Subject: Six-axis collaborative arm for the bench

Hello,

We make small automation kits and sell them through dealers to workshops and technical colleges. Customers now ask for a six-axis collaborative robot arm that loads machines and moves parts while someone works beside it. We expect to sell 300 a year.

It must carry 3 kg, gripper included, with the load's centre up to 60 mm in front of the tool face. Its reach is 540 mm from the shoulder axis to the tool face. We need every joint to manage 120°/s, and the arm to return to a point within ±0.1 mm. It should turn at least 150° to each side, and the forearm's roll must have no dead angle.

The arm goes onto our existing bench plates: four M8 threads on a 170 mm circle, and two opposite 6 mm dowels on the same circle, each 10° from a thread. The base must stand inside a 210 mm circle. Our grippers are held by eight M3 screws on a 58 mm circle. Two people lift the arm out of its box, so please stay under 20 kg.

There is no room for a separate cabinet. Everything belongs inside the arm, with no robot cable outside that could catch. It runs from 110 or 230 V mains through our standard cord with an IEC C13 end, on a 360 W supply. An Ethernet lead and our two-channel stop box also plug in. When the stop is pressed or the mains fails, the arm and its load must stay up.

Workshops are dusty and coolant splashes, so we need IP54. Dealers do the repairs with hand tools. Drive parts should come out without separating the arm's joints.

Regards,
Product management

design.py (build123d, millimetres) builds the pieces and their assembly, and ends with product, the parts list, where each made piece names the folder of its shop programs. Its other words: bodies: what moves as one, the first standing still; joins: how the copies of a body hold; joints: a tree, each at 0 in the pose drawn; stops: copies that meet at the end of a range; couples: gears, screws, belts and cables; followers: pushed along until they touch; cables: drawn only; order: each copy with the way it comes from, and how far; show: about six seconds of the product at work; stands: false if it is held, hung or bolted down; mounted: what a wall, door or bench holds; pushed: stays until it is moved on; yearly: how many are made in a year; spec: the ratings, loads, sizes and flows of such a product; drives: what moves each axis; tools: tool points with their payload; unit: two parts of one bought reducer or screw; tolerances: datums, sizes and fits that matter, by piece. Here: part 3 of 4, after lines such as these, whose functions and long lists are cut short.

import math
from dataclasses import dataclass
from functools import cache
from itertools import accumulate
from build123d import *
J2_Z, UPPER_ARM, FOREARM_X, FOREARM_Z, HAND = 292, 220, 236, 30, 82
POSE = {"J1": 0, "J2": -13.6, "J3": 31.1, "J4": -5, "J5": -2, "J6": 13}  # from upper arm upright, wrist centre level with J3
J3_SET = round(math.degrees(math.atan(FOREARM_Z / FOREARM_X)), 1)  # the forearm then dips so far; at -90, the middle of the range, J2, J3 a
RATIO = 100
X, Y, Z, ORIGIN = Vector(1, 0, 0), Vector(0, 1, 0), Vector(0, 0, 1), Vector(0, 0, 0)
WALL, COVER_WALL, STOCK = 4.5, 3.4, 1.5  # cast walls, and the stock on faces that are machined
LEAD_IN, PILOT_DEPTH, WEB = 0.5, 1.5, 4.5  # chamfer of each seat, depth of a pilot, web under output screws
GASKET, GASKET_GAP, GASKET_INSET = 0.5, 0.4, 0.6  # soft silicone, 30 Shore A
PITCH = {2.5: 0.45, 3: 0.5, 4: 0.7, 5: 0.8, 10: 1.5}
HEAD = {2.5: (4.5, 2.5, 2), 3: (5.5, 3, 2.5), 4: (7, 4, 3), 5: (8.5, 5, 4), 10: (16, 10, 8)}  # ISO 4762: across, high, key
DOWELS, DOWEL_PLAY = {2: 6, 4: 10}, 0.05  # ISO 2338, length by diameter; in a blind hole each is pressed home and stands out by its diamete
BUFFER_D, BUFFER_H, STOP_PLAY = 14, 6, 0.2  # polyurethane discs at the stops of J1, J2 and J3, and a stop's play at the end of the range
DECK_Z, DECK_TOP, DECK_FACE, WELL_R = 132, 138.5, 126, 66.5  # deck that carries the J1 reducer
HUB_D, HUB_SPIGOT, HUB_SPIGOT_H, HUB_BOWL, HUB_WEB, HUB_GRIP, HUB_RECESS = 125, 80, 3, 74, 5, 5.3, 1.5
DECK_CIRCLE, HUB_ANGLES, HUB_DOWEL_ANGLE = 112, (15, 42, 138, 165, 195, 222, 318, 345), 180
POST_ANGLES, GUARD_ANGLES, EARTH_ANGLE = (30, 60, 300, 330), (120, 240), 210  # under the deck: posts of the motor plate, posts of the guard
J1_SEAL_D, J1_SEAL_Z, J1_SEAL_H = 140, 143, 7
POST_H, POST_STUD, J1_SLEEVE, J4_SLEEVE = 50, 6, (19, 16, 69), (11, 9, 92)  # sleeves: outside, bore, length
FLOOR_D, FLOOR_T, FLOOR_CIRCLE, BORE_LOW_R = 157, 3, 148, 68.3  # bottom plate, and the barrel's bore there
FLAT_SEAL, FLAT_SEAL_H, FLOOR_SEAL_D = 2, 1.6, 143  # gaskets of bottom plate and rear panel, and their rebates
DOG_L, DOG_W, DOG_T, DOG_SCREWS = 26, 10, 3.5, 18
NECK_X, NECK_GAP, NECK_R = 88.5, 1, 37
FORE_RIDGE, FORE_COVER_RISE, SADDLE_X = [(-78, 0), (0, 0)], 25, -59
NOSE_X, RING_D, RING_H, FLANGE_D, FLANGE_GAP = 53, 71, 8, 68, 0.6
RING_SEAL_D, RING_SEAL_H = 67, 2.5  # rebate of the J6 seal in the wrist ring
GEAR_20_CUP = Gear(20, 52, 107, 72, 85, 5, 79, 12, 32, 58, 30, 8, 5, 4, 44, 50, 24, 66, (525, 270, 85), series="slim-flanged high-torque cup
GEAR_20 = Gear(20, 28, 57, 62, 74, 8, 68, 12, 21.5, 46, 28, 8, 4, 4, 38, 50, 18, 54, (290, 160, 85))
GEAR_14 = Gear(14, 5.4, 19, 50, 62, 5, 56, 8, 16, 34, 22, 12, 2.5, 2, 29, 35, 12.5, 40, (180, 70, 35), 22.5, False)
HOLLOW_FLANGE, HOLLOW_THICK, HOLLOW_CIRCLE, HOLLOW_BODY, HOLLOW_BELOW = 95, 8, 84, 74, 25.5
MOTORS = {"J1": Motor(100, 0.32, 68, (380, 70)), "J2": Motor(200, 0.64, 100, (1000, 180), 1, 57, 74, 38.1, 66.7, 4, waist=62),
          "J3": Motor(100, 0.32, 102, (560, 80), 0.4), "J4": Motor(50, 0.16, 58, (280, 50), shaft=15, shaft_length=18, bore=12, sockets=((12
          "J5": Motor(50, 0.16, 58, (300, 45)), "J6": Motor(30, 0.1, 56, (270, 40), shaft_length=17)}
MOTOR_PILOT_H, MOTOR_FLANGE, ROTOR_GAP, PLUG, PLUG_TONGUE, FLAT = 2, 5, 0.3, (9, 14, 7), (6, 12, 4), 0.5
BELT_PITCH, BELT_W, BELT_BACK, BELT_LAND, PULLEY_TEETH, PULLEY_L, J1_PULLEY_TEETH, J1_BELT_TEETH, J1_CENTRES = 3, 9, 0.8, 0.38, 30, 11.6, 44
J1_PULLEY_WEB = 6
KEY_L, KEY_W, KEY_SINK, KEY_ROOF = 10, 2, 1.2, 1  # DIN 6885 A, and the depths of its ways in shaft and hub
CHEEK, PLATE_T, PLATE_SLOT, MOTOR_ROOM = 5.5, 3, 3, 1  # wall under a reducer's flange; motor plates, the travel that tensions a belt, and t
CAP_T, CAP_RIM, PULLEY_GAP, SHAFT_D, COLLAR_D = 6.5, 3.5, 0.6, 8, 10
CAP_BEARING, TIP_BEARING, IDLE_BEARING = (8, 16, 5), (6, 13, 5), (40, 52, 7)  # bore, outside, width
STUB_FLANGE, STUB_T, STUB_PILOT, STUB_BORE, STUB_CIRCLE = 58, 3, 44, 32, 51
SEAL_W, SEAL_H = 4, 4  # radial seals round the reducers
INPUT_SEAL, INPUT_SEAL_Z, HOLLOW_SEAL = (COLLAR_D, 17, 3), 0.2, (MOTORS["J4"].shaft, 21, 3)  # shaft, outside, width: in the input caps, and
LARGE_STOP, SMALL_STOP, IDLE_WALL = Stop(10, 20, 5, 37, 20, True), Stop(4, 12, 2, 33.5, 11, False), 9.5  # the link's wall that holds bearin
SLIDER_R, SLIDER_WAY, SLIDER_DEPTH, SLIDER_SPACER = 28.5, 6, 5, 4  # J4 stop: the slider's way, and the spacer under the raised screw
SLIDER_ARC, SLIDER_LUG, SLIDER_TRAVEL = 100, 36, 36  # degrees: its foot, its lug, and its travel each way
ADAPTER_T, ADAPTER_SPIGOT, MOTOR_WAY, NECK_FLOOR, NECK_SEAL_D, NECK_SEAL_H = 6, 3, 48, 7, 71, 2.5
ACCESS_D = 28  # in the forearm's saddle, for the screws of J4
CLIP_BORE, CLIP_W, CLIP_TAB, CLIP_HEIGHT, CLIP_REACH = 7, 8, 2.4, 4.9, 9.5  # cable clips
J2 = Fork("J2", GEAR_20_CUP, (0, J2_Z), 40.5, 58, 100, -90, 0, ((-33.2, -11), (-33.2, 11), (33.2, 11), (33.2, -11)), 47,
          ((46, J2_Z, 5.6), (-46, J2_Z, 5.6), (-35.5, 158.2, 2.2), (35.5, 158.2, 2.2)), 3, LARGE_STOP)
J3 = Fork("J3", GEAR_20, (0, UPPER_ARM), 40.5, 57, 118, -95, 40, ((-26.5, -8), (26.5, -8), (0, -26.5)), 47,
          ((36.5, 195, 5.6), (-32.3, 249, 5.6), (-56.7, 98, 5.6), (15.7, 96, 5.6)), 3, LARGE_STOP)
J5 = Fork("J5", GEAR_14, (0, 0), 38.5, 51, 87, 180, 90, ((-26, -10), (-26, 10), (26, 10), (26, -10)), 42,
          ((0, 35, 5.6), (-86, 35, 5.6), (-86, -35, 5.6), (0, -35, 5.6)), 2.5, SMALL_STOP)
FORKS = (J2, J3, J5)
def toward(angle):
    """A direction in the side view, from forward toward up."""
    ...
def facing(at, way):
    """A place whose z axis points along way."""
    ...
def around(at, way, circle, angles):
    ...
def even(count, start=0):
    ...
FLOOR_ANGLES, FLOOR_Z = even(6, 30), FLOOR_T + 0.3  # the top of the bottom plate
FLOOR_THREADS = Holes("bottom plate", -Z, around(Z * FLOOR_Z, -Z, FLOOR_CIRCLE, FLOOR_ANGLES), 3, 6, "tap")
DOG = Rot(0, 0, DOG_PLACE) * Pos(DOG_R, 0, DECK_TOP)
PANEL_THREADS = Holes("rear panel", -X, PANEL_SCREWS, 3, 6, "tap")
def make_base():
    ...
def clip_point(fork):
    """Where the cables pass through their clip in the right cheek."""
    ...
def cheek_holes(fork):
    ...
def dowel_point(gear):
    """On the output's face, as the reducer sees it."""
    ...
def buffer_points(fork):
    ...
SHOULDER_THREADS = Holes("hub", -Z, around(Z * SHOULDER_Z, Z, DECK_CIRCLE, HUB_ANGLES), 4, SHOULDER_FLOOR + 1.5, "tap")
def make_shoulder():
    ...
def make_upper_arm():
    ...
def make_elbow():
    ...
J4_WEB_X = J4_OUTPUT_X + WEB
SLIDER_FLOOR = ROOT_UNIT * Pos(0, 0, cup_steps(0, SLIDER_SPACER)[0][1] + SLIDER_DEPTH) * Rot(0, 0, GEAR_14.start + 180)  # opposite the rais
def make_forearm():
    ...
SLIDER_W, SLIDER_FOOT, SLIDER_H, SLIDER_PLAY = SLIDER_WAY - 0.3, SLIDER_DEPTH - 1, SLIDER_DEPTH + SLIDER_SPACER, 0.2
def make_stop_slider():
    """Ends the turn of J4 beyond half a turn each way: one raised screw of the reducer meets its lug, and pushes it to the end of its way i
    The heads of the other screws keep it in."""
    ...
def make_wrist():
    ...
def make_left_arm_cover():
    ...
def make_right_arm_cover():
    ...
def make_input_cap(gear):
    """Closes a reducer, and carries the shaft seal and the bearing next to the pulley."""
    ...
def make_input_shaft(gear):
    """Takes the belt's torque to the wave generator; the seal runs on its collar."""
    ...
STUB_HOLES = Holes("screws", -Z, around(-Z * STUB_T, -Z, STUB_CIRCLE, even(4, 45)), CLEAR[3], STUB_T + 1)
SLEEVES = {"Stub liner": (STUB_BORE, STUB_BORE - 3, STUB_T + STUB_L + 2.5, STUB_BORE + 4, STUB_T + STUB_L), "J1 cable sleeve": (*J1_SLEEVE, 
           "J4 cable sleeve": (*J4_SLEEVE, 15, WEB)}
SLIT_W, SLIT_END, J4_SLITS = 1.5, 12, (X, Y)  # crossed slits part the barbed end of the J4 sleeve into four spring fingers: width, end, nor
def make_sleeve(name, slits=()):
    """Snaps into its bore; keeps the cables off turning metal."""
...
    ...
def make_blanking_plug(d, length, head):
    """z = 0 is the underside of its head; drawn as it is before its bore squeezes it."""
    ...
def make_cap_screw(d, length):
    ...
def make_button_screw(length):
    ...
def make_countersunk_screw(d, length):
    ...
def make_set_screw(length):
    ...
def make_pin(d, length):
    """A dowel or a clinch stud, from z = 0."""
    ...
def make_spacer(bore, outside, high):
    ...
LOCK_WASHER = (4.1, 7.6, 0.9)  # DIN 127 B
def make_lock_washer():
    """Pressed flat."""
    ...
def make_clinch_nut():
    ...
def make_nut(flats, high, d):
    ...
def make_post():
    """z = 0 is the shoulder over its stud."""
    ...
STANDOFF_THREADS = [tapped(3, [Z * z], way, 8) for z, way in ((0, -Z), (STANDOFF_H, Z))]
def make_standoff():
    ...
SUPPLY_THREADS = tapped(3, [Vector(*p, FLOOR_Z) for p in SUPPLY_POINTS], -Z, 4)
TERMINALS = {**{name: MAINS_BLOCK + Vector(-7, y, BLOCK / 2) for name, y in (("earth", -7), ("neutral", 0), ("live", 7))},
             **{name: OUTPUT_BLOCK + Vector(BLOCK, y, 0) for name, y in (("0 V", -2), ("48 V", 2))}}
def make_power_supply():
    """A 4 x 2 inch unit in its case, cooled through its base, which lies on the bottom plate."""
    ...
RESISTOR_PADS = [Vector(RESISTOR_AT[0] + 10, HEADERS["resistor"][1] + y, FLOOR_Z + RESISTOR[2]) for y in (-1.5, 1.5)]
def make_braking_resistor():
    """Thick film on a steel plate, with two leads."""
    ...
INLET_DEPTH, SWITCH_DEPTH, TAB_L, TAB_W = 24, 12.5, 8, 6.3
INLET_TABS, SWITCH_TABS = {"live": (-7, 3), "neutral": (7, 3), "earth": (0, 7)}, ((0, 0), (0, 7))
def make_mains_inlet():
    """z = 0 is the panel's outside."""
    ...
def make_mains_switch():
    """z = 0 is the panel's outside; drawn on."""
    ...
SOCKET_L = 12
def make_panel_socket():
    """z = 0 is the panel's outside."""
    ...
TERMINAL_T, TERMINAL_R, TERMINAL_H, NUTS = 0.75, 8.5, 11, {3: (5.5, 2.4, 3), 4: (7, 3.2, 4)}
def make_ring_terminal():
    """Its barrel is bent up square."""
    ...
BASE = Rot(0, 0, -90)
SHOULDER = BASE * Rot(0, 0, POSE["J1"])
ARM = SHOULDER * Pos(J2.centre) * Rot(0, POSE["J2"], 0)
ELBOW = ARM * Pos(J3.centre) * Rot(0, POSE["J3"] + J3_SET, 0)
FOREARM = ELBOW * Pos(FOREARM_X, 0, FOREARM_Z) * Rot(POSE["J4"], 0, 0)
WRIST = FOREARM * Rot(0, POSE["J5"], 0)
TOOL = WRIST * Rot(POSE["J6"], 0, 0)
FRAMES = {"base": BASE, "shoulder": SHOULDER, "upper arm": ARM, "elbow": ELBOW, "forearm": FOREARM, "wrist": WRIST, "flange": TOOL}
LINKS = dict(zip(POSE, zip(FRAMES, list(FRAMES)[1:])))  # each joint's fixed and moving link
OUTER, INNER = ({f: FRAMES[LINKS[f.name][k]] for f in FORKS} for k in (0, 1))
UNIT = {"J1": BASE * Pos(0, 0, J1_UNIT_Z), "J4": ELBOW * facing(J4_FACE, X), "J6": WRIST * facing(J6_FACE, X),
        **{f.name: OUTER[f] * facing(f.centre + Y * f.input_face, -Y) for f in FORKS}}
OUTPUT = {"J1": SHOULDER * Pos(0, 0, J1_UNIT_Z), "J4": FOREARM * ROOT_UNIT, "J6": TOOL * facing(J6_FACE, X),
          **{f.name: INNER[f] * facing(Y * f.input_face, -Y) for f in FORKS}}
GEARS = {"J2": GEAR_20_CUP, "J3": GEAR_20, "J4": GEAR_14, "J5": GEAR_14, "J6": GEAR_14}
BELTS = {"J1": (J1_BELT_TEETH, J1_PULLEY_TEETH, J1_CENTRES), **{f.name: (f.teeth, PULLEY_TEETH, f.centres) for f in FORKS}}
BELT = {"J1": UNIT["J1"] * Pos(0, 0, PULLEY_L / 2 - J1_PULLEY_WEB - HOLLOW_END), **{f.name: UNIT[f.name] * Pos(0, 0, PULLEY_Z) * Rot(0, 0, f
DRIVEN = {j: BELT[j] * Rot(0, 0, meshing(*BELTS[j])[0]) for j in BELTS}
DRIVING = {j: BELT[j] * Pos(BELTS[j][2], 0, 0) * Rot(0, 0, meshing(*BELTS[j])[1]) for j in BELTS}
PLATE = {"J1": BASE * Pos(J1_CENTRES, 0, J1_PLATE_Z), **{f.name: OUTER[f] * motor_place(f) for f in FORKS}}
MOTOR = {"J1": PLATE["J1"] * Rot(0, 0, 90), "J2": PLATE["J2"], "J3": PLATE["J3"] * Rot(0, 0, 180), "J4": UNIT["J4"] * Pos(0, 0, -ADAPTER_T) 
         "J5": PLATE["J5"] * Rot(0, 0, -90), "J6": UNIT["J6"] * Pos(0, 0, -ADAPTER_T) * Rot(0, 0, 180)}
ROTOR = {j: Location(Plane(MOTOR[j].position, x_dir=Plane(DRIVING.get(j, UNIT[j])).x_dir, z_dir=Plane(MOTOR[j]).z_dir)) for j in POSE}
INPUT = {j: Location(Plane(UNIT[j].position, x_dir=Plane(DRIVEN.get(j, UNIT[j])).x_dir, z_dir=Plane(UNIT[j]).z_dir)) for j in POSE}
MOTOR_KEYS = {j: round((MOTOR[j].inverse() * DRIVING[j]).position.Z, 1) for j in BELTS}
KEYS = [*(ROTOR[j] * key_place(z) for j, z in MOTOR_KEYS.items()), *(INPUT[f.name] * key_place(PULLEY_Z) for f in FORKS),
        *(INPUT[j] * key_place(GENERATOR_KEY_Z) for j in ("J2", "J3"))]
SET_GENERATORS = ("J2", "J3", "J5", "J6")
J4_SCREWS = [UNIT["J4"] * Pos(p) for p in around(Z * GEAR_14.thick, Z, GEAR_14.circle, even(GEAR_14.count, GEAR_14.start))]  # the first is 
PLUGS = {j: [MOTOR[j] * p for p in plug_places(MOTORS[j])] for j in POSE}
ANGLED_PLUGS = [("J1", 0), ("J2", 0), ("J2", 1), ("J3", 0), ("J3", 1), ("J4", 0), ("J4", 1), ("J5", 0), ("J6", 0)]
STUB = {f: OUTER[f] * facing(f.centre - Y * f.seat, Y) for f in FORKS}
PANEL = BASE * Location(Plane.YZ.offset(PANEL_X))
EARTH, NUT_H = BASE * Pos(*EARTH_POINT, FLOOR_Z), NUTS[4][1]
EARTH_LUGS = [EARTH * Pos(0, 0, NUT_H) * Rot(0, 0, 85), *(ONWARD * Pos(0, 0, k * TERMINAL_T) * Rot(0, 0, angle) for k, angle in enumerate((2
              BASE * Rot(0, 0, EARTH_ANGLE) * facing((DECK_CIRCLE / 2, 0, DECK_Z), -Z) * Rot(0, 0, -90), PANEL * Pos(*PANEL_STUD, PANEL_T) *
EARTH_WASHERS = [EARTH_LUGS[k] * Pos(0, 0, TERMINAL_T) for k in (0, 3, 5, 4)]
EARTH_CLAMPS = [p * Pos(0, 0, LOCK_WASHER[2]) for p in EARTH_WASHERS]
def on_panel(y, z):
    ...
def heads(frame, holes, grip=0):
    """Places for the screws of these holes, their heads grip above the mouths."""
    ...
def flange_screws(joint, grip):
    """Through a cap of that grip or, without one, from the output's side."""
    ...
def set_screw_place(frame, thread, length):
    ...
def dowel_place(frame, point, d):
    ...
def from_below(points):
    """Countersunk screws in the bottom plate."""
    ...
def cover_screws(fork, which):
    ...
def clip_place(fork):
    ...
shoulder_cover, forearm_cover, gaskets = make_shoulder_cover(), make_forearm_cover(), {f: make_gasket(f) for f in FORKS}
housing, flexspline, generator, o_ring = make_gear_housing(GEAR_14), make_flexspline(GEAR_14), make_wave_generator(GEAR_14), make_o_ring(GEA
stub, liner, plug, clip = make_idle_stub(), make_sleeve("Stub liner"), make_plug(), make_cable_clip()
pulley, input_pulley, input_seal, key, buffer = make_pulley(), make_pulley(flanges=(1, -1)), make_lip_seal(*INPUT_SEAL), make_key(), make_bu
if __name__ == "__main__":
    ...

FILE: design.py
    rings = {(size, outer): make_bearing_ring(size, outer) for size in (CAP_BEARING, TIP_BEARING, IDLE_BEARING) for outer in (False, True)}
    dowels, nuts = {d: make_pin(d, length) for d, length in DOWELS.items()}, {d: make_nut(*size) for d, size in NUTS.items()}
    post, standoff, lug, lock_washer, panel_socket, socket_nut = make_post(), make_standoff(), make_ring_terminal(), make_lock_washer(), make_panel_socket(), make_nut(10, 2.5, SOCKET_D)
    pulley_screw, generator_screw, panel_screw = make_set_screw(6), make_set_screw(4), make_button_screw(6)
    floor_screw, supply_screw = make_countersunk_screw(3, 8), make_countersunk_screw(3, 6)
    screw = make_cap_screw
    assembly = Compound(children=[
        BASE * make_base(),  # Base-1
        SHOULDER * make_shoulder(),  # Shoulder-1
        ARM * make_upper_arm(),  # Upper arm-1
        ELBOW * make_elbow(),  # Elbow-1
        FOREARM * make_forearm(),  # Forearm-1
        WRIST * make_wrist(),  # Wrist-1
        UNIT["J6"] * make_wrist_ring(),  # Wrist ring-1
        OUTPUT["J6"] * make_tool_flange(),  # Tool flange-1
        *[SHOULDER * Rot(0, 0, a) * shoulder_cover for a in (0, 180)],  # Shoulder cover
        ARM * make_left_arm_cover(),  # Left arm cover-1
        ARM * make_right_arm_cover(),  # Right arm cover-1
        *[FOREARM * Rot(a, 0, 0) * forearm_cover for a in (0, 180)],  # Forearm cover
        *[SHOULDER * Pos(0, s * (J2.seam + GASKET_GAP / 2), 0) * gaskets[J2] for s in (1, -1)],  # Shoulder gasket
        *[ARM * Pos(0, s * (J3.seam + GASKET_GAP / 2), 0) * gaskets[J3] for s in (1, -1)],  # Arm gasket
        *[FOREARM * Pos(0, s * (J5.seam + GASKET_GAP / 2), 0) * gaskets[J5] for s in (1, -1)],  # Forearm gasket
        *[p * screw(3, 12) for p in cover_screws(J2, slice(0, 2)) + cover_screws(J3, slice(4))],  # Cover screw
        *[p * screw(3, 8) for p in cover_screws(J2, slice(2, 4))],  # Short cover screw
        *[p * screw(2.5, 12) for p in cover_screws(J5, slice(4))],  # Forearm cover screw

        # J1
        UNIT["J1"] * make_hollow_housing(),  # J1 reducer housing-1
        OUTPUT["J1"] * make_hollow_output(),  # J1 flexspline-1
        INPUT["J1"] * make_hollow_input(),  # J1 wave generator-1
        *[BASE * facing(p, -Z) * screw(3, 14) for p in around(Z * J1_UNIT_Z, Z, HOLLOW_CIRCLE, even(12))],  # J1 reducer screw
        SHOULDER * make_hub(),  # Hub-1
        *[p * dowels[4] for p in (SHOULDER * Pos(J1_DOWEL_POINT - Z * J1_DOWEL_OUT), dowel_place(SHOULDER, *HUB_DOWEL.at, 4),
                                  *(dowel_place(OUTPUT[f.name], dowel_point(f.gear), 4) for f in (J2, J3)))],  # Dowel
        *[p * screw(4, 10) for p in heads(OUTPUT["J1"], HOLLOW_OUT_THREADS, HUB_WEB)],  # J1 output screw
        *[p * screw(4, 12) for p in heads(SHOULDER, SHOULDER_THREADS, HUB_GRIP)],  # Shoulder screw
        SHOULDER * facing(Z * HUB_BOWL_Z, -Z) * make_sleeve("J1 cable sleeve"),  # J1 cable sleeve-1
        BASE * Pos(0, 0, J1_SEAL_Z) * make_lip_seal(HUB_D, J1_SEAL_D, J1_SEAL_H),  # J1 seal-1
        DRIVEN["J1"] * make_pulley(J1_PULLEY_TEETH, (1,)),  # J1 pulley-1
        *[p * make_button_screw(10) for p in heads(INPUT["J1"], HOLLOW_IN_THREADS, J1_PULLEY_WEB)],  # J1 pulley screw
        *[BASE * facing(p, -Z) * post for p in around(Z * DECK_Z, Z, DECK_CIRCLE, POST_ANGLES + GUARD_ANGLES)],  # Motor post
        *[p * screw(4, 8) for p in (*(PLATE["J1"] * facing(ear, -Z) for ear in J1_EARS), *(BASE * facing(at, -Z) for at in GUARD_POINTS))],  # Post screw
        BASE * make_guard(),  # Guard-1
        BASE * Pos(GUARD_CLIP.position + Z * GUARD_T) * make_clinch_nut(),  # Clinch nut-1

        # Reducers of J2 to J6
        UNIT["J2"] * make_gear_housing(GEAR_20_CUP),  # J2 reducer housing-1
        UNIT["J3"] * make_gear_housing(GEAR_20),  # J3 reducer housing-1
        *[UNIT[j] * housing for j in ("J4", "J5", "J6")],  # Wrist reducer housing
        OUTPUT["J2"] * make_flexspline(GEAR_20_CUP),  # J2 flexspline-1
        OUTPUT["J3"] * make_flexspline(GEAR_20),  # J3 flexspline-1
        OUTPUT["J4"] * make_flexspline(GEAR_14, hollow=True),  # J4 flexspline-1
        *[OUTPUT[j] * flexspline for j in ("J5", "J6")],  # Wrist flexspline
        *[dowel_place(OUTPUT[j], dowel_point(GEAR_14), 2) * dowels[2] for j in ("J4", "J5", "J6")],  # Wrist dowel
        INPUT["J2"] * make_wave_generator(GEAR_20_CUP),  # J2 wave generator-1
        INPUT["J3"] * make_wave_generator(GEAR_20),  # J3 wave generator-1
        INPUT["J4"] * make_wave_generator(GEAR_14, hollow=True),  # J4 wave generator-1
        *[INPUT[j] * generator for j in ("J5", "J6")],  # Wrist wave generator
        *[set_screw_place(INPUT[j], generator_thread(GEARS[j]), 4) * generator_screw for j in SET_GENERATORS],  # Generator set screw
        UNIT["J2"] * Pos(0, 0, 0.575) * make_o_ring(GEAR_20_CUP),  # J2 O-ring-1
        UNIT["J3"] * Pos(0, 0, 0.575) * make_o_ring(GEAR_20),  # J3 O-ring-1
        *[UNIT[j] * Pos(0, 0, 0.575) * o_ring for j in ("J4", "J5", "J6")],  # Wrist O-ring
        *[p * screw(3, 14) for p in flange_screws("J2", CAP_RIM)],  # J2 reducer screw
        *[p * screw(3, 16) for p in flange_screws("J3", CAP_RIM)],  # J3 reducer screw
        *[p * screw(3, 16) for p in J4_SCREWS[1:]],  # J4 reducer screw
        *[p * screw(3, 14) for p in flange_screws("J5", CAP_RIM)],  # J5 reducer screw
        *[p * screw(3, 16) for p in flange_screws("J6", 0)],  # J6 reducer screw
        *[p * screw(5, 12) for p in heads(OUTPUT["J2"], output_threads(GEAR_20_CUP), WEB)],  # J2 output screw
        *[p * screw(4, 12) for p in heads(OUTPUT["J3"], output_threads(GEAR_20), WEB)],  # J3 output screw
        *[p * screw(2.5, 10) for p in heads(OUTPUT["J4"], output_threads(GEAR_14), WEB)],  # J4 output screw
        *[p * screw(2.5, 10) for p in heads(OUTPUT["J5"], output_threads(GEAR_14), WEB)],  # J5 output screw
        *[p * screw(2.5, 8) for p in heads(OUTPUT["J6"], FLANGE_SCREWS, -FLANGE_SINK)],  # J6 output screw
        ARM * facing(Y * (J2.flank - SEAL_H), Y) * make_lip_seal(GEAR_20_CUP.body, GEAR_20_CUP.body + 2 * SEAL_W, SEAL_H),  # J2 seal-1
        ELBOW * facing(Y * (J3.flank - SEAL_H), Y) * make_lip_seal(GEAR_20.body, GEAR_20.body + 2 * SEAL_W, SEAL_H),  # J3 seal-1
        UNIT["J4"] * make_face_seal(GEAR_14.flange + 2, NECK_SEAL_D, NECK_SEAL_H, NECK_GAP),  # J4 seal-1
        UNIT["J6"] * Pos(0, 0, RING_SEAL_Z) * make_face_seal(GEAR_14.flange + 1, RING_SEAL_D, RING_SEAL_H, FLANGE_GAP),  # J6 seal-1
        OUTPUT["J4"] * Pos(0, 0, GEAR_14.cup_depth - HOLLOW_SEAL[2]) * make_lip_seal(*HOLLOW_SEAL),  # J4 shaft seal-1
        WRIST * facing(Y * (J5.flank - SEAL_H), Y) * make_lip_seal(GEAR_14.body, GEAR_14.body + 2 * SEAL_W, SEAL_H),  # J5 seal-1
        OUTPUT["J6"] * Pos(0, 0, PILOT_Z - 0.3) * make_blanking_plug(TIP_BEARING[1] - 1.2, 3, 0),  # J6 end cap-1
        UNIT["J4"] * make_motor_adapter(),  # Motor adapter-1
        FOREARM * facing(X * J4_WEB_X, -X) * make_sleeve("J4 cable sleeve", J4_SLITS),  # J4 cable sleeve-1
        MOTOR["J4"] * Pos(0, 0, -MOTORS["J4"].length) * make_sleeve_bush(),  # J4 sleeve bush-1
        FOREARM * facing(X * SADDLE_X, X) * make_blanking_plug(ACCESS_D, WALL, ACCESS_D + 2),  # Access plug-1

        # Inputs of the belted reducers
        UNIT["J2"] * make_input_cap(GEAR_20_CUP),  # J2 input cap-1
        UNIT["J3"] * make_input_cap(GEAR_20),  # J3 input cap-1
        UNIT["J5"] * make_input_cap(GEAR_14),  # J5 input cap-1
        INPUT["J2"] * make_input_shaft(GEAR_20_CUP),  # J2 input shaft-1
        INPUT["J3"] * make_input_shaft(GEAR_20),  # J3 input shaft-1
        INPUT["J5"] * make_input_shaft(GEAR_14),  # J5 input shaft-1
        *[UNIT[f.name] * Pos(0, 0, -0.5 - CAP_BEARING[2]) * rings[CAP_BEARING, False] for f in FORKS],  # Cap bearing inner ring
        *[UNIT[f.name] * Pos(0, 0, -0.5 - CAP_BEARING[2]) * rings[CAP_BEARING, True] for f in FORKS],  # Cap bearing outer ring
        *[UNIT[f.name] * Pos(0, 0, f.gear.cup_depth) * rings[TIP_BEARING, False] for f in FORKS],  # Tip bearing inner ring
        *[UNIT[f.name] * Pos(0, 0, f.gear.cup_depth) * rings[TIP_BEARING, True] for f in FORKS],  # Tip bearing outer ring
        *[UNIT[f.name] * facing(Z * (INPUT_SEAL_Z + INPUT_SEAL[2]), -Z) * input_seal for f in FORKS],  # Input seal
        *[p * key for p in KEYS],  # Key
        *[DRIVEN[f.name] * input_pulley for f in FORKS],  # Input pulley
        *[set_screw_place(DRIVEN[f.name], PULLEY_THREAD, 6) * pulley_screw for f in FORKS],  # Input pulley set screw

        # Idle sides and stops
        *[STUB[f] * stub for f in FORKS],  # Idle stub
        *[STUB[f] * Pos(0, 0, -STUB_T) * liner for f in FORKS],  # Stub liner
        *[p * screw(3, 8) for f in FORKS for p in heads(STUB[f], STUB_HOLES)],  # Stub screw
        *[STUB[f] * Pos(0, 0, CHEEK + 1) * rings[IDLE_BEARING, False] for f in FORKS],  # Idle bearing inner ring
        *[STUB[f] * Pos(0, 0, CHEEK + 1) * rings[IDLE_BEARING, True] for f in FORKS],  # Idle bearing outer ring
        *[OUTER[f] * facing(f.stop_top, -Y) * screw(LARGE_STOP.thread, LARGE_STOP.length) for f in (J2, J3)],  # Stop screw
        OUTER[J5] * facing(J5.stop_top, -Y) * screw(SMALL_STOP.thread, SMALL_STOP.length),  # Wrist stop screw-1
        BASE * DOG * make_stop_dog(),  # Stop dog-1
        *[p * screw(3, 6) for p in heads(BASE * DOG, DOG_THREADS, DECK_TOP - DECK_Z - DOG_T)],  # Dog screw
        SHOULDER * SHOE * facing(-Z * HUB_T, -Z) * make_stop_shoe(),  # Stop shoe-1
        *[p * buffer for p in (*(SHOULDER * at * Rot(180, 0, 0) for at in SHOE_BUFFERS), *(INNER[f] * facing(at, Y) for f in FORKS for at in buffer_points(f)))],  # Stop buffer
        FOREARM * SLIDER_FLOOR * Pos(0, 0, -SLIDER_PLAY) * Rot(0, 0, SLIDER_TRAVEL) * Rot(180, 0, 0) * make_stop_slider(),  # Stop slider-1
        J4_SCREWS[0] * make_spacer(3.2, HEAD[3][0], SLIDER_SPACER),  # Stop spacer-1
        J4_SCREWS[0] * Pos(0, 0, SLIDER_SPACER) * screw(3, 20),  # J4 stop screw-1
        *[p * clip for p in (*map(clip_place, FORKS), BASE * GUARD_CLIP)],  # Cable clip
        BASE * GUARD_CLIP * Pos(0, 0, CLIP_TAB) * screw(3, 6),  # Short clip screw-1
        *[clip_place(f) * Pos(0, 0, CLIP_TAB) * screw(3, 8) for f in FORKS],  # Clip screw

        # Motors and belts
        MOTOR["J1"] * make_motor_case(MOTORS["J1"]),  # J1 motor-1
        MOTOR["J2"] * make_motor_case(MOTORS["J2"]),  # J2 motor-1
        MOTOR["J3"] * make_motor_case(MOTORS["J3"]),  # J3 motor-1
        MOTOR["J4"] * make_motor_case(MOTORS["J4"]),  # J4 motor-1
        MOTOR["J5"] * make_motor_case(MOTORS["J5"]),  # J5 motor-1
        MOTOR["J6"] * make_motor_case(MOTORS["J6"]),  # J6 motor-1
        ROTOR["J1"] * make_motor_rotor(MOTORS["J1"], MOTOR_KEYS["J1"]),  # J1 rotor-1
        ROTOR["J2"] * make_motor_rotor(MOTORS["J2"], MOTOR_KEYS["J2"]),  # J2 rotor-1
        ROTOR["J3"] * make_motor_rotor(MOTORS["J3"], MOTOR_KEYS["J3"]),  # J3 rotor-1
        ROTOR["J4"] * make_motor_rotor(MOTORS["J4"]),  # J4 rotor-1
        ROTOR["J5"] * make_motor_rotor(MOTORS["J5"], MOTOR_KEYS["J5"]),  # J5 rotor-1
        ROTOR["J6"] * make_motor_rotor(MOTORS["J6"]),  # J6 rotor-1
        PLATE["J1"] * make_motor_plate("J1"),  # J1 motor plate-1
        PLATE["J2"] * make_motor_plate("J2"),  # J2 motor plate-1
        PLATE["J3"] * make_motor_plate("J3"),  # J3 motor plate-1
        PLATE["J5"] * make_motor_plate("J5"),  # J5 motor plate-1
        *[p * screw(3, 8) for j in ("J1", "J3", "J4", "J5", "J6") for p in heads(MOTOR[j], motor_threads(MOTORS[j]), PLATE_T if j in BELTS else ADAPTER_T - ADAPTER_SINK)],  # Motor screw
        *[p * screw(4, 8) for p in heads(MOTOR["J2"], motor_threads(MOTORS["J2"]), PLATE_T)],  # J2 motor screw with thread lock
        *[p * screw(3, 8) for f in FORKS for p in heads(OUTER[f], cheek_holes(f)[1], PLATE_T)],  # Plate screw
        DRIVING["J1"] * make_pulley(flanges=(-1,)),  # J1 motor pulley-1
        *[DRIVING[f.name] * pulley for f in FORKS],  # Motor pulley
        *[set_screw_place(DRIVING[j], PULLEY_THREAD, 6) * pulley_screw for j in BELTS],  # Motor pulley set screw
        BELT["J1"] * make_belt(*BELTS["J1"]),  # J1 belt-1
        BELT["J2"] * make_belt(*BELTS["J2"]),  # J2 belt-1
        BELT["J3"] * make_belt(*BELTS["J3"]),  # J3 belt-1
        BELT["J5"] * make_belt(*BELTS["J5"]),  # J5 belt-1
        *[PLUGS[j][k] * plug for j, k in ANGLED_PLUGS],  # Angled plug
        PLUGS["J5"][1] * make_plug(angled=False),  # Straight plug-1

        # Supply and controller
        BASE * Pos(0, 0, FLOOR_Z - FLOOR_T) * make_bottom_plate(),  # Bottom plate-1
        BASE * Pos(0, 0, FLOOR_Z + (FLAT_SEAL_H - FLAT_SEAL) / 2) * make_bottom_gasket(),  # Bottom gasket-1
        *[p * floor_screw for p in heads(BASE, FLOOR_THREADS, FLOOR_T)],  # Bottom screw
        BASE * make_power_supply(),  # Power supply-1
        *[p * supply_screw for p in from_below(SUPPLY_POINTS)],  # Supply screw
        BASE * make_braking_resistor(),  # Braking resistor-1
        *[p * floor_screw for p in from_below(RESISTOR_POINTS)],  # Resistor screw
        *[BASE * Pos(*p, FLOOR_Z + RESISTOR[2]) * nuts[3] for p in RESISTOR_POINTS],  # Resistor nut
        *[BASE * Pos(*p, FLOOR_Z) * standoff for p in BOARD_POINTS],  # Standoff
        *[p * floor_screw for p in from_below(BOARD_POINTS)],  # Standoff screw
        BASE * Pos(0, 0, BOARD_Z) * Rot(0, 0, -90) * make_main_board(),  # Main board-1
        *[BASE * Pos(*p, BOARD_Z + BOARD_T) * screw(3, 6) for p in BOARD_POINTS],  # Board screw
        from_below([EARTH_POINT])[0] * make_countersunk_screw(4, 20),  # Earth stud-1
        PANEL * Pos(*PANEL_STUD) * make_pin(STUD_D, STUD_L),  # Panel stud-1
        *[p * lug for p in EARTH_LUGS],  # Ring terminal
        *[p * lock_washer for p in EARTH_WASHERS],  # Lock washer
        *[p * nuts[4] for p in (EARTH, *EARTH_CLAMPS[:3])],  # Earth nut
        EARTH_CLAMPS[3] * screw(4, 8),  # Earth screw-1
        PANEL * make_rear_panel(),  # Rear panel-1
        PANEL * Pos(0, 0, PANEL_T + (FLAT_SEAL_H - FLAT_SEAL) / 2) * make_panel_gasket(),  # Panel gasket-1
        *[p * panel_screw for p in heads(BASE, PANEL_THREADS, PANEL_T)],  # Panel screw
        on_panel(*INLET_AT) * make_mains_inlet(),  # Mains inlet-1
        on_panel(*SWITCH_AT) * make_mains_switch(),  # Mains switch-1
        on_panel(*SOCKETS_AT[0]) * panel_socket,  # Stop socket-1
        on_panel(*SOCKETS_AT[1]) * panel_socket,  # Ethernet socket-1
        *[on_panel(*at) * Pos(0, 0, -PANEL_T - 2.5) * socket_nut for at in SOCKETS_AT],  # Socket nut
    ])


# ================================================================ Cables
POWER_D, BUS_D, WIRE_D, SIGNAL_D, BEND, TIGHT = 4, 3, 2, 3.5, 14, 12.4


def run(body, corners, radius, offset=ORIGIN):
    """Points along straights that arcs join, in a link's coordinates; offset from them at the start, and carried round each bend."""
    corners, place = [Vector(c) for c in corners], FRAMES[body]
    ways = [(b - a).normalized() for a, b in zip(corners, corners[1:])]
    offset = Vector(offset)
    points = [(corners[0] + offset, ways[0])]
    for corner, before, after in zip(corners[1:], ways, ways[1:]):
        angle, axis = before.get_angle(after), Axis(ORIGIN, before.cross(after))
        inward = axis.direction.cross(before) * radius
        centre = corner - before * radius * math.tan(math.radians(angle / 2)) + inward
        steps = math.ceil(angle / 46)
        arc = [(centre + (offset - inward).rotate(axis, angle * k / steps), before.rotate(axis, angle * k / steps)) for k in range(steps + 1)]
        points += arc[(arc[0][0] - points[-1][0]).length < 1.5:]
        offset = offset.rotate(axis, angle)
    points += [(corners[-1] + offset, ways[-1])] * ((corners[-1] + offset - points[-1][0]).length > 0.5)
    return [[body, (place * Pos(p)).position, way_in(place, way)] for p, way in points]


def way_in(place, way):
    return (place * Pos(way)).position - place.position


def pair(*legs):
    """Power cable and bus cable side by side. A leg is: link, corners, the way from bus to power at its start, radius."""
    return [{"d": d, "finish": finish, "through": [p for body, corners, across, radius in legs for p in run(body, corners, radius, across * offset)]}
            for d, finish, offset in ((POWER_D, "black rubber", 1.6), (BUS_D, "violet plastic", -2.1))]


def wire(colour, *corners, d=WIRE_D):
    return {"d": d, "finish": f"{colour} plastic", "through": run("base", corners, 3.1 * d)}


def local(body, place, point):
    return (FRAMES[body].inverse() * place * Pos(point)).position


def outlet(joint, k, further=0):
    """Where the cables leave an angled plug, or further out."""
    return local(LINKS[joint][0], PLUGS[joint][k], (PLUG[0] / 2 + further, 0, -PLUG[2] / 2))


def header(name, y=0):
    return Vector(*HEADERS[name], BOARD_Z + BOARD_T) + Y * y


def through_stub(fork, radius):
    """Corners from before the clip, round a slack loop that opens and closes as the joint turns, to the stub's bore."""
    level, along, aside = clip_point(fork), toward(fork.heading) * (2 * radius + 0.6), toward(fork.heading + 90) * (2 * radius + 0.6)
    lifted = fork.centre + Y * (level.Y - CLIP_HEIGHT)
    return [level + toward(fork.heading) * 10, at(fork.centre + along, y=level.Y), lifted + along + aside, lifted + aside, lifted, lifted + Y * radius]


def at(point, **changed):
    return Vector(*(changed.get(name, value) for name, value in zip("xyz", point)))


def over(start, end, z):
    """Corners of a bow that rises from start to z and comes down on end."""
    return [start, at(start, z=z), at(end, z=z), end]


# The inlet's tabs take flag receptacles, whose leads leave sideways
INLET = {name: local("base", on_panel(*INLET_AT), (*p, -INLET_DEPTH - TAB_L + 2)) for name, p in INLET_TABS.items()}
SWITCH = [local("base", on_panel(*SWITCH_AT), (*p, -SWITCH_DEPTH - TAB_L)) for p in SWITCH_TABS]
SOCKETS = [local("base", on_panel(*p), (0, 0, -SOCKET_L)) for p in SOCKETS_AT]
LUGS = [local("base", p, (TERMINAL_R, 0, TERMINAL_H)) for p in EARTH_LUGS]
J5_OUT, ROOF, BOW = local("forearm", PLUGS["J5"][1], (0, 0, -PLUG[2])), GUARD_TOP - GUARD_T - CLIP_HEIGHT, 70
J1_IN, J2_IN, J3_IN, J4_LOOP = at(outlet("J1", 0), y=HEADERS["J1"][1]), outlet("J2", 0, 23.8), outlet("J3", 0, 16.6), outlet("J4", 1, 13)
CABLES = [
    *pair(("base", [*over(header("J1"), J1_IN, ROOF - 0.5), outlet("J1", 0)], -X, TIGHT)),
    *pair(("base", [header("arm"), at(header("arm"), z=ROOF), (0, 0, ROOF), (0, 0, 100)], X, TIGHT),
          ("shoulder", [(0, 0, 136), (0, 0, 154.8), at(J2_IN, y=0, z=154.8), at(J2_IN, y=0), J2_IN, outlet("J2", 0)], Y, BEND)),
    *pair(("shoulder", [outlet("J2", 1), outlet("J2", 1, 16), at(outlet("J2", 1, 16), y=-55, z=214), *through_stub(J2, BEND)], Z, BEND),
          ("upper arm", [(0, -28, 0), (0, -12, 0), at(J3_IN, y=-12), J3_IN, outlet("J3", 0)], toward(70), BEND)),
    *pair(("upper arm", [outlet("J3", 1), outlet("J3", 1, 10), *through_stub(J3, BEND)], toward(130), BEND),
          ("elbow", [(0, -31, 0), (0, -24, 0), outlet("J4", 0, 15), outlet("J4", 0)], -Z, BEND)),
    *pair(("elbow", [outlet("J4", 1), J4_LOOP, at(J4_LOOP, x=-8, y=4), (-8, 0, FOREARM_Z), (16, 0, FOREARM_Z)], Y, TIGHT),
          ("forearm", [(J4_WEB_X - 12, 0, 0), (J4_WEB_X + 6.5, 0, 0), outlet("J5", 0, 12.5), outlet("J5", 0)], Z, TIGHT)),
    *pair(("forearm", [J5_OUT, at(J5_OUT, y=clip_point(J5).Y), *through_stub(J5, TIGHT)[1:]], -X, TIGHT),
          ("wrist", [outlet("J6", 0, 4), outlet("J6", 0)], Z, BEND)),
    wire("brown", INLET["live"], at(SWITCH[0], x=INLET["live"].X), SWITCH[0]),
    wire("brown", SWITCH[1], at(SWITCH[1], x=-44), at(SWITCH[1], x=-44, z=38), TERMINALS["live"] + Z * 8, TERMINALS["live"]),
    wire("blue", INLET["neutral"] - Z * TAB_W / 2, INLET["neutral"] - Z * 8, TERMINALS["neutral"] + Z * 8, TERMINALS["neutral"]),
    wire("green", *over(INLET["earth"] + Z * TAB_W / 2, LUGS[0], 58)),
    wire("green", *over(LUGS[1], TERMINALS["earth"], 29)),
    wire("green", LUGS[2], LUGS[2] + Z * 20, LUGS[4] - Z * 20, LUGS[4]),
    wire("green", LUGS[5], LUGS[5] + X * 4, *over(Vector(-53, -15, 18), LUGS[3], 32)),
    *(wire(colour, TERMINALS[name], *over(TERMINALS[name] + X * 12, header("supply", y), BOW)) for colour, name, y in (("black", "0 V", -2), ("red", "48 V", 2))),
    *(wire("white", *over(pad, at(header("resistor"), y=pad.Y), BOW)) for pad in RESISTOR_PADS),
    wire("grey", SOCKETS[0], SOCKETS[0] + X * 10, *over(Vector(-47, 34, 43), header("stop"), BOW), d=SIGNAL_D),
    wire("grey", SOCKETS[1], SOCKETS[1] + X * 10, *over(at(header("Ethernet"), x=-45, z=34), header("Ethernet"), BOW - 5), d=SIGNAL_D),
]


# ================================================================ Product
def named(name, count, first=1):
    return [f"{name}-{k}" for k in range(first, first + count)]


def made(name, material, finish):
    return {name: {"folder": name.lower().replace(" ", "_"), "material": material, "finish": finish}}


def bought(what, material, finish, grams, threads=(), **more):
    listed = [{"male": False, "d": h.d, "pitch": PITCH[h.d], "from": p, "to": p - h.way * h.depth} for h in threads for p in h.at]
    return {"bought": what, "material": material, "finish": finish, "grams": grams, **({"threads": listed} if listed else {}), **more}

def reducer_pieces(prefix, gear):
    what = f"strain wave reducer, {gear.series} unit {gear.size} with crossed roller bearing, {RATIO} to 1, {gear.rated} N m, peak {gear.peak}"
    names = [prefix] + ["J4"] * (gear is GEAR_14)
    return {f"{prefix} reducer housing": bought(what, "alloy steel", "grey steel", gear.grams[0]),
            **{f"{name} flexspline": bought(what, "alloy steel", "bright steel", gear.grams[1], [output_threads(gear)]) for name in names},
            **{f"{name} wave generator": bought(what, "alloy steel", "bright steel", gear.grams[2], [generator_thread(gear)] * (name != "J4")) for name in names},
            f"{prefix} O-ring": {"bought": f"ORING {gear.pilot + 4}x1.5"}}


def motor_pieces(joint, motor):
    what = (f"integrated servo motor 48 V {motor.watts} W, {motor.torque} N m, 5000 rpm, with drive, safe torque off, multi-turn absolute encoder and shaft seal"
            + f", holding brake {motor.brake} N m" * bool(motor.brake) + ", hollow shaft" * bool(motor.bore) + f", {motor.length} long")
    return {f"{joint} motor": bought(what, "aluminium", "black paint", motor.grams[0], [motor_threads(motor)]), f"{joint} rotor": bought(what, "steel", "bright steel", motor.grams[1])}


CAP_SCREWS = {(2.5, 8): ["J6 output"], (2.5, 10): ["J4 output", "J5 output"], (2.5, 12): ["Forearm cover"], (3, 6): ["Board", "Short clip", "Dog"],
              (3, 8): ["Short cover", "Stub", "Clip", "Motor", "Plate"], (3, 12): ["Cover"], (3, 14): ["J1 reducer", "J2 reducer", "J5 reducer"],
              (3, 16): ["J3 reducer", "J4 reducer", "J6 reducer"], (3, 20): ["J4 stop"], (4, 8): ["Post", "Earth"], (4, 10): ["J1 output"],
              (4, 12): ["Shoulder", "J3 output", "Wrist stop"], (5, 12): ["J2 output"], (10, 20): ["Stop"]}
OUTSIDE = ("Cover", "Short cover", "Forearm cover", "J6 output")
CASTINGS = ("Base", "Shoulder", "Upper arm", "Elbow", "Forearm", "Wrist", "Shoulder cover", "Left arm cover", "Right arm cover", "Forearm cover")
MADE = [(CASTINGS, "aluminium A356", "white paint"), (["Wrist ring"], "aluminium 6061-T6", "black anodised"), (["Tool flange"], "steel C45", "chrome"),
        (["Hub", "Motor adapter", *(f"{f.name} input cap" for f in FORKS)], "aluminium 6061-T6", "aluminium"),
        (["Idle stub", "Stop slider", *(f"{f.name} input shaft" for f in FORKS)], "steel C45", "blackened steel"),
        (["Stop dog", "Stop shoe"], "alloy steel 42CrMo4", "blackened steel"), ([*SLEEVES, "J4 sleeve bush"], "acetal (POM)", "white plastic"),
        (["Bottom plate", "Guard", *(f"{j} motor plate" for j in PLATES)], "aluminium 5052-H32", "aluminium"),
        (["Rear panel"], "steel DC01", "white paint"), ([f"{name} gasket" for name in ("Shoulder", "Arm", "Forearm", "Bottom", "Panel")], "silicone", "light grey rubber"),
        (["Main board"], "FR4", "green plastic")]
HOLLOW = f"strain wave reducer, hollow shaft unit 20 with crossed roller bearing, {RATIO} to 1, 40 N m"
M8 = {"d": SOCKET_D, "pitch": 0.5}
PIECES = {
    **{name: piece for names, material, finish in MADE for n in names for name, piece in made(n, material, finish).items()},
    **{f"{name} screw": {"bought": f"ISO4762 M{d}x{length}", **({"finish": "stainless steel"} if name in OUTSIDE else {})}
       for (d, length), names in CAP_SCREWS.items() for name in names},
    "J1 reducer housing": bought(HOLLOW, "alloy steel", "grey steel", 938), "J1 flexspline": bought(HOLLOW, "bearing steel", "bright steel", 276, [HOLLOW_OUT_THREADS]),
    "J1 wave generator": bought(HOLLOW, "alloy steel", "bright steel", 120, [HOLLOW_IN_THREADS]),
    **reducer_pieces("J2", GEAR_20_CUP), **reducer_pieces("J3", GEAR_20), **reducer_pieces("Wrist", GEAR_14),
    **{name: piece for joint, motor in MOTORS.items() for name, piece in motor_pieces(joint, motor).items()},
    **{f"{j} belt": bought(f"timing belt round-tooth 3 mm, {BELT_W} wide, endless, {n * BELT_PITCH} long, {n} teeth", "rubber", "black rubber", round(0.06 * n, 1), flexible=True)
       for j, (n, _, _) in BELTS.items()},
    **{f"{name} pulley": bought(f"timing pulley HTD 3M, 3 mm pitch, {PULLEY_TEETH} teeth, bore {SHAFT_D} with keyway, {kind}", "aluminium", "aluminium", 16, [PULLEY_THREAD])
       for name, kind in (("Input", "flanged"), ("Motor", "plain"), ("J1 motor", "one flange"))},
    "J1 pulley": bought(f"timing pulley HTD 3M, 3 mm pitch, {J1_PULLEY_TEETH} teeth, one flange, bored", "aluminium", "aluminium", 22),
    "Input pulley set screw": {"bought": "ISO4026 M3x6"}, "Motor pulley set screw": {"bought": "ISO4026 M3x6"}, "Generator set screw": {"bought": "ISO4026 M3x4"},
    "Key": bought(f"parallel key DIN6885 A {KEY_W} x {KEY_W} x {KEY_L}, steel C45", "steel", "bright steel", 0.3),
    **{name: {"bought": f"ISO2338 {d}x{DOWELS[d]}"} for name, d in (("Dowel", 4), ("Wrist dowel", 2))},
    **{f"{name} bearing {ring} ring": {"bought": f"BEARING {size}"} for name, size in (("Cap", 688), ("Tip", 686)) for ring in ("inner", "outer")},
    **{f"Idle bearing {ring} ring": bought("sealed thin section ball bearing 6808-2RS, 40 x 52 x 7", "bearing steel", "bright steel", 15) for ring in ("inner", "outer")},
    "J1 seal": bought(f"rotary shaft seal {HUB_D} x {J1_SEAL_D} x {J1_SEAL_H}, NBR", "rubber NBR", "black rubber", 18),
    **{f"{f.name} seal": bought(f"rotary shaft seal {f.gear.body} x {f.gear.body + 2 * SEAL_W} x {SEAL_H}, NBR", "rubber NBR", "black rubber", 3) for f in FORKS},
    **{name: bought("rotary shaft seal {} x {} x {}, NBR".format(*size), "rubber NBR", "black rubber", 0.6) for name, size in (("Input seal", INPUT_SEAL), ("J4 shaft seal", HOLLOW_SEAL))},
    "J6 seal": bought(f"axial lip seal {RING_SEAL_D}, NBR", "rubber NBR", "black rubber", 1.4),
    "J4 seal": bought(f"axial lip seal {NECK_SEAL_D}, NBR", "rubber NBR", "black rubber", 2), "J6 end cap": bought("sealing end cap 12, NBR", "rubber NBR", "black rubber", 0.3),
    "Access plug": bought(f"blanking plug {ACCESS_D}, silicone", "silicone", "white rubber", 2),
    "Stop buffer": bought(f"polyurethane buffer disc {BUFFER_D} x {BUFFER_H}, 90 Shore A", "polyurethane rubber", "yellow rubber", 1.1),
    "Stop spacer": bought(f"round spacer M3 x {SLIDER_SPACER}, bore 3.2, outside {HEAD[3][0]}, steel", "steel", "zinc steel", 0.5),
    "Motor post": {**bought(f"male-female hexagon standoff M4 x {POST_H} + {POST_STUD}, 7 across flats, steel", "steel", "zinc steel", 16),
                   "threads": [{"male": True, "d": 4, "pitch": PITCH[4], "from": -Z, "to": -Z * POST_STUD},
                               {"male": False, "d": 4, "pitch": PITCH[4], "from": Z * POST_H, "to": Z * (POST_H - 8)}]},
    "Cable clip": bought(f"cable P-clip {CLIP_BORE} mm", "PA6", "white plastic", 0.6),
    **{f"{kind} plug": bought(f"keyed hybrid plug with latch and cable clamp, 2 poles of 15 A and 6 signal poles, {kind.lower()}", "PA6", "white plastic", 2) for kind in ("Angled", "Straight")},
    "J2 motor screw with thread lock": {"bought": "ISO4762 M4x8"},
    **{f"{name} screw": {"bought": f"ISO10642 M3x{length}"} for name, length in (("Bottom", 8), ("Standoff", 8), ("Resistor", 8), ("Supply", 6))},
    "Earth stud": {"bought": "ISO10642 M4x20"}, "Earth nut": {"bought": "ISO4032 M4"}, "Resistor nut": {"bought": "ISO4032 M3"},
    "Panel stud": {"bought": f"STUD M{STUD_D}x{STUD_L}"}, "Clinch nut": {"bought": "CLINCH M3"},
    "Lock washer": bought("spring lock washer M4, DIN 127 B, {} x {} x {}".format(*LOCK_WASHER), "spring steel", "zinc steel", 0.19),
    "Panel screw": {"bought": "ISO7380 M3x6"}, "J1 pulley screw": {"bought": "ISO7380 M3x10"},
    "Standoff": bought(f"hexagon standoff M3 x {STANDOFF_H}, female-female, 5.5 across flats, brass", "brass", "brass", 8.2, STANDOFF_THREADS),
    "Ring terminal": bought("angled crimp ring terminal M4, 0.5-1.5 mm2", "copper, tinned", "tin", 0.9),
    "Power supply": bought("enclosed power supply 100-240 V AC to 48 V 360 W, cooled through its base, with mains filter", "aluminium", "aluminium", 380, [SUPPLY_THREADS]),
    "Braking resistor": bought("thick film braking resistor on a steel plate, 8.2 ohm, 100 W on a heat sink", "steel", "grey steel", 7),
    "Mains inlet": bought("IEC appliance inlet C14, 10 A, with fuse T5 A, snap-in with IP54 seals, 1.5 mm panel", "PA6", "black plastic", 17),
    "Mains switch": bought("snap-in mains rocker switch, 250 V 10 A, sealed to IP54", "PA6", "black plastic", 4),
    **{name: {**bought(f"M8 panel socket, {kind}, IP67", "brass", "nickel", 6), "threads": [{"male": True, **M8, "from": ORIGIN, "to": -Z * SOCKET_L}]}
       for name, kind in (("Stop socket", "12 poles, for stop box and I/O"), ("Ethernet socket", "4 poles, D-coded"))},
    "Socket nut": {**bought("panel nut M8 x 0.5", "brass", "nickel", 1), "threads": [{"male": False, **M8, "from": ORIGIN, "to": Z * 2.5}]},
}

BODIES = {name: [] for name in FRAMES}
JOINS = []
PULLEYS = {"J1": ["J1 motor pulley-1", "J1 pulley-1"], **{f.name: [f"Motor pulley-{k + 1}", f"Input pulley-{k + 1}"] for k, f in enumerate(FORKS)}}


# In a fork, the endless belt is hooked behind the driven pulley's flange, slid onto the motor's pulley and tensioned at the slots; the order calls that "wound"
def put(body, copies, place=None, way=Z, travel=30, **more):
    """A step of the assembly: the copies, which move with body, come from way as place sees it."""
    copies = [copies] if isinstance(copies, str) else copies
    bodies = [body] * len(copies) if isinstance(body, str) else body
    for name, copy in zip(bodies, copies):
        BODIES.setdefault(name, []).append(copy)
    return {"put": copies, **({"from": way_in(place, way), "travel": travel} if place else {}), **more}


def fit(name, steps, place, way, travel):
    """Builds a group aside, and puts it in."""
    return [{"group": name, "steps": steps}, {"put": [f"@{name}"], "from": way_in(place, way), "travel": travel}]


def press(*pairs):
    JOINS.extend([a, b, "press"] for a, b in pairs)


def snap(*pairs):
    JOINS.extend([a, b, "snap"] for a, b in pairs)


def reducer_parts(joint):
    """Housing, flexspline, wave generator, O-ring, dowel."""
    k = list(GEARS).index(joint) + 1
    (outside, n), (inside, m) = (("Wrist", k - first) if k > first else (joint, 1) for first in (2, 3))
    return (f"{outside} reducer housing-{n}", f"{inside} flexspline-{m}", f"{inside} wave generator-{m}", f"{outside} O-ring-{n}",
            f"Wrist dowel-{n}" if k > 2 else f"Dowel-{k + 2}")


def reducer_steps(joint):
    """The reducer, with the dowel in its output."""
    (link, moved), (housing, flexspline, _, _, dowel) = LINKS[joint], reducer_parts(joint)
    press((dowel, flexspline))
    steps = [put([link, moved], [housing, flexspline]), put(moved, dowel, UNIT[joint])]
    if joint == "J4":
        press(("J4 shaft seal-1", flexspline))
        steps += [put(moved, "J4 shaft seal-1", UNIT[joint], -Z)]
    return fit(f"{joint} reducer", steps, UNIT[joint], -Z if joint in BELTS else Z, 60)


def key_step(body, number, shaft):
    press((f"Key-{number}", shaft))
    return put(body, f"Key-{number}", KEYS[number - 1], Z, 6)


def generator_steps(body, joint):
    steps = [put(body, reducer_parts(joint)[2], UNIT[joint], Z, 40)]
    if joint in SET_GENERATORS:
        return steps + [put(body, f"Generator set screw-{SET_GENERATORS.index(joint) + 1}", INPUT[joint], X)]
    press((reducer_parts(joint)[2], f"{joint} rotor-1"), ("J4 sleeve bush-1", f"{joint} motor-1"))
    return steps + [put(LINKS[joint][0], "J4 sleeve bush-1", MOTOR[joint], -Z)]


def plug_step(joint):
    plugs = [f"Angled plug-{n + 1}" for n, (j, _) in enumerate(ANGLED_PLUGS) if j == joint] + ["Straight plug-1"] * (joint == "J5")
    press(*[(plug, f"{joint} motor-1") for plug in plugs])
    return put(LINKS[joint][0], plugs, MOTOR[joint], -Z)


def motor_steps(joint):
    """The motor with its plate or adapter and, under a belt, its pulley."""
    link, rotor, place = LINKS[joint][0], f"{joint} rotor", MOTOR[joint]
    mount = {"J4": "Motor adapter-1", "J6": "Wrist ring-1"}.get(joint, f"{joint} motor plate-1")
    screws = named("J2 motor screw with thread lock", 4) if joint == "J2" else named("Motor screw", 4, 1 + 4 * "13456".index(joint[1]))
    steps = [put([link, rotor], [f"{joint} motor-1", f"{joint} rotor-1"]), put(link, mount, place), put(link, screws, place)]
    if joint in BELTS:
        k = list(BELTS).index(joint) + 1
        steps += [key_step(rotor, k, f"{joint} rotor-1"), put(rotor, PULLEYS[joint][0], place), put(rotor, f"Motor pulley set screw-{k}", DRIVING[joint], X)]
    return steps


def turntable_steps():
    """J1, in the empty base. The belt goes up with the motor, onto the open side of the large pulley."""
    press(("J1 seal-1", "Base-1"), ("Dowel-1", "Hub-1"), ("Dowel-2", "Hub-1"), ("Clinch nut-1", "Guard-1"))
    snap(("J1 cable sleeve-1", "Hub-1"))
    hub = [put("shoulder", "Hub-1"), put("shoulder", "Dowel-1", BASE, -Z), put("shoulder", ["Dowel-2", *named("Stop buffer", 2)], BASE),
           put("shoulder", "Stop shoe-1", BASE), put("shoulder", "J1 cable sleeve-1", BASE, Z, 80)]
    unit = [put(["base", "shoulder", "J1 input"], ["J1 reducer housing-1", "J1 flexspline-1", "J1 wave generator-1"])]
    guard = [put("base", "Guard-1"), put("base", "Clinch nut-1", BASE), put("base", "Cable clip-4", BASE, -Z), put("base", "Short clip screw-1", BASE, -Z)]
    return [put("base", "Base-1"), put("base", "Stop dog-1", BASE), put("base", named("Dog screw", 2), BASE, -Z, 150), put("base", "J1 seal-1", BASE),
            *fit("J1 reducer", unit, BASE, -Z, 160), put("base", named("J1 reducer screw", 12), BASE, -Z, 150),
            *fit("hub", hub, BASE, Z, 90), put("shoulder", named("J1 output screw", 8), BASE), put("shoulder", "Shoulder-1", BASE), put("shoulder", named("Shoulder screw", 8), BASE, -Z, 170),
            put("J1 input", "J1 pulley-1", BASE, -Z, 110), put("J1 input", named("J1 pulley screw", 6), BASE, -Z, 110),
            *(put("base", copies, BASE, -Z, 150) for copies in ("Ring terminal-5", "Lock washer-4", "Earth screw-1", named("Motor post", 6))),
            *fit("J1 motor", [*motor_steps("J1"), plug_step("J1"), put("base", "J1 belt-1", BASE)], BASE, -Z, 120), put("base", named("Post screw", 4), BASE, -Z, 100),
            *fit("guard", guard, BASE, -Z, 100), put("base", named("Post screw", 2, 5), BASE, -Z, 100)]


def fork_steps(fork, inner_casting, way):
    """A link goes into its fork from way; then the reducer from the left, the stub from the right, and the belt drive."""
    j, k, place = fork.name, FORKS.index(fork) + 1, OUTER[fork]
    (outer, inner), shaft = LINKS[j], f"{j} input"
    _, flexspline, _, o_ring, _ = reducer_parts(j)
    cap, tip, idle = ([f"{name} bearing {ring} ring-{k}" for ring in ("inner", "outer")] for name in ("Cap", "Tip", "Idle"))
    buffers, stop = (named("Stop buffer", 2, 2 * k + 1), f"Stop screw-{k}") if fork.stop.buffered else ([], "Wrist stop screw-1")
    press(*[(name, inner_casting) for name in (idle[1], f"{j} seal-1", *buffers)], (tip[1], flexspline),
          (cap[1], f"{j} input cap-1"), (f"Input seal-{k}", f"{j} input cap-1"), (cap[0], f"{j} input shaft-1"))
    snap((f"Stub liner-{k}", f"Idle stub-{k}"))
    link = [put(inner, inner_casting), put([outer, inner], idle, place, -Y), *(put(inner, name, place, -Y) for name in buffers), put(inner, f"{j} seal-1", place, Y)]
    drive = [put(outer, f"{j} input cap-1"), put([shaft, outer], cap, place, -Y), put(outer, f"Input seal-{k}", place, -Y), put(shaft, f"{j} input shaft-1", place, -Y, 50),
             *([key_step(shaft, 7 + k, f"{j} input shaft-1")] if fork.gear.keyed else []), *generator_steps(shaft, j), key_step(shaft, 4 + k, f"{j} input shaft-1")]
    plate_screws = named("Plate screw", len(fork.ears), 1 + sum(len(f.ears) for f in FORKS[:k - 1]))
    return [*fit(inner, link, INNER[fork], way, 160), *reducer_steps(j),
            put(inner, named(f"{j} output screw", fork.gear.out_count), place, -Y, 110), put([shaft, inner], tip, place, Y, 50), put(outer, o_ring, place, Y),
            *fit(shaft, drive, place, Y, 50), put(outer, named(f"{j} reducer screw", fork.gear.count), place, Y),
            put(outer, f"Idle stub-{k}", place, -Y, 40), put(outer, named("Stub screw", 4, 4 * k - 3), place, -Y),
            put(outer, [f"Stub liner-{k}", stop, f"Cable clip-{k}"], place, -Y, 40), put(outer, f"Clip screw-{k}", place, -Y),
            *fit(f"{j} motor", motor_steps(j), place, Y, 130), put(outer, plate_screws, place, Y), plug_step(j),
            put(shaft, f"Input pulley-{k}", place, Y), put(shaft, f"Input pulley set screw-{k}", DRIVEN[j], X, 15), put(outer, f"{j} belt-1", in_place="wound")]


def coaxial_steps(joint):
    """On the bench the wave generator goes on the motor's shaft, the leads are plugged in and the reducer is put over it; then all goes into the link."""
    link, place = LINKS[joint][0], UNIT[joint]
    drive = [*motor_steps(joint), *generator_steps(f"{joint} rotor", joint), plug_step(joint), put(link, reducer_parts(joint)[3], place), *reducer_steps(joint)]
    return [*fit(f"{joint} drive", drive, place, Z, 90), put(link, named(f"{joint} reducer screw", GEAR_14.count - (joint == "J4")), place)]


def forearm_steps():
    press(("J4 seal-1", "Elbow-1"), ("Access plug-1", "Forearm-1"))
    snap(("J4 cable sleeve-1", "Forearm-1"))
    forearm = [put("forearm", "Forearm-1"), put("slider", "Stop slider-1", FOREARM, -X)]
    return [*(put("elbow", name, ELBOW, X) for name in ("Stop spacer-1", "J4 stop screw-1", "J4 seal-1")), *fit("forearm", forearm, FOREARM, X, 40),
            put("forearm", named("J4 output screw", GEAR_14.out_count), FOREARM, X, 190), put("forearm", "J4 cable sleeve-1", FOREARM, X, 270), put("forearm", "Access plug-1", FOREARM, X, 110)]


def flange_steps():
    press(("J6 seal-1", "Wrist ring-1"), ("J6 end cap-1", "Wrist flexspline-2"))
    return [put("wrist", "J6 seal-1", WRIST, X), put("flange", "J6 end cap-1", TOOL, X), put("flange", "Tool flange-1", TOOL, X), put("flange", named("J6 output screw", GEAR_14.out_count), TOOL, X)]


def electrics_steps():
    press(("Panel stud-1", "Rear panel-1"))
    snap(("Mains inlet-1", "Rear panel-1"), ("Mains switch-1", "Rear panel-1"))
    above, below = (lambda *steps, way=way: [put("base", copies, BASE, way, 50) for copies in steps] for way in (Z, -Z))
    chassis = [put("base", "Bottom plate-1"), *below("Earth stud-1"),
               *above("Earth nut-1", "Ring terminal-1", "Lock washer-1", "Earth nut-2", *named("Ring terminal", 3, 2), "Lock washer-2", "Earth nut-3", "Braking resistor-1"),
               *below(named("Resistor screw", 2)), *above(named("Resistor nut", 2), named("Standoff", 4)), *below(named("Standoff screw", 4)),
               *above("Power supply-1"), *below(named("Supply screw", 4)), *above("Main board-1", named("Board screw", 4), "Bottom gasket-1")]
    panel = [put("base", "Rear panel-1"), put("base", "Panel stud-1", BASE, -X), *(put("base", name, BASE, X) for name in ("Ring terminal-6", "Lock washer-3", "Earth nut-4")),
             put("base", ["Stop socket-1", "Ethernet socket-1"], BASE, -X), put("base", named("Socket nut", 2), BASE, X), put("base", ["Mains inlet-1", "Mains switch-1"], BASE, -X, 40)]
    return [*fit("chassis", chassis, BASE, -Z, 100), put("base", named("Bottom screw", 6), BASE, -Z),
            put("base", "Panel gasket-1", BASE, -X), *fit("panel", panel, BASE, -X, 50), put("base", named("Panel screw", 4), BASE, -X)]


def cover_steps():
    steps = []
    for k, way in enumerate((Y, -Y)):
        for fork, gasket, cover, screws in ((J2, "Shoulder", f"Shoulder cover-{k + 1}", named("Cover screw", 2, 1 + 2 * k) + named("Short cover screw", 2, 1 + 2 * k)),
                                            (J3, "Arm", f"{('Left', 'Right')[k]} arm cover-1", named("Cover screw", 4, 5 + 4 * k)),
                                            (J5, "Forearm", f"Forearm cover-{k + 1}", named("Forearm cover screw", 4, 1 + 4 * k))):
            steps += [put(LINKS[fork.name][0], copies, OUTER[fork], way, 40) for copies in (f"{gasket} gasket-{k + 1}", cover, screws)]
    return steps


ORDER = [*turntable_steps(), *fork_steps(J2, "Upper arm-1", Z), *fork_steps(J3, "Elbow-1", X), *coaxial_steps("J4"), *forearm_steps(),
         *fork_steps(J5, "Wrist-1", X), *coaxial_steps("J6"), *flange_steps(), *electrics_steps(), *cover_steps()]


def hinge(name, on, moves, place, way=Z, **more):
    return {"name": name, "type": "hinge", "on": on, "moves": moves, "at": place.position, "axis": way_in(place, way), **more}


AXES = {"J1": (SHOULDER, Z), "J2": (ARM, Y), "J3": (ELBOW, Y), "J4": (FOREARM, X), "J5": (WRIST, Y), "J6": (TOOL, X)}
GENERATORS = {"J1": ("J1 wave generator-1", "J1 flexspline-1"), **{j: reducer_parts(j)[2:0:-1] for j in GEARS}}
TORQUE = {"J1": (30, 82), "J2": (44, 82), "J3": (22, 54), **dict.fromkeys(("J4", "J5", "J6"), (GEAR_14.rated, GEAR_14.peak))}  # rated, peak; N m


def bored(*seats):
    """The tolerances of a casting: each fit is H7. A bearing's seat is drawn in the middle of N7."""
    features = [{"at": seat.at - seat.way * (mouth + 1), "d": d, "size": "H7" if d == round(d) else "JS7", "ra": 1.6}
                for seat in seats for (d, _), (_, mouth) in zip(seat.steps, ((0, 0), *seat.steps)) if d in seat.fits]
    return {"general": "ISO 2768-mK", "features": features}


def move(seconds, *angles):
    return {"move": {j: round(angle - POSE[j], 1) for j, angle in zip(POSE, angles)}, "seconds": seconds}


def flange_down(seconds, j1, j2, j3, j6):
    return move(seconds, j1, j2, j3, 0, 90 - j2 - j3 - J3_SET, j6)


product = {
    "name": "Six-axis tabletop robot arm, 3 kg, 540 mm",
    "yearly": 300,
    "pieces": PIECES,
    "bodies": BODIES,
    "joins": JOINS,  # the earthing has lock washers; every other screw goes in with thread lock, which also seals the threads that pass through a wall
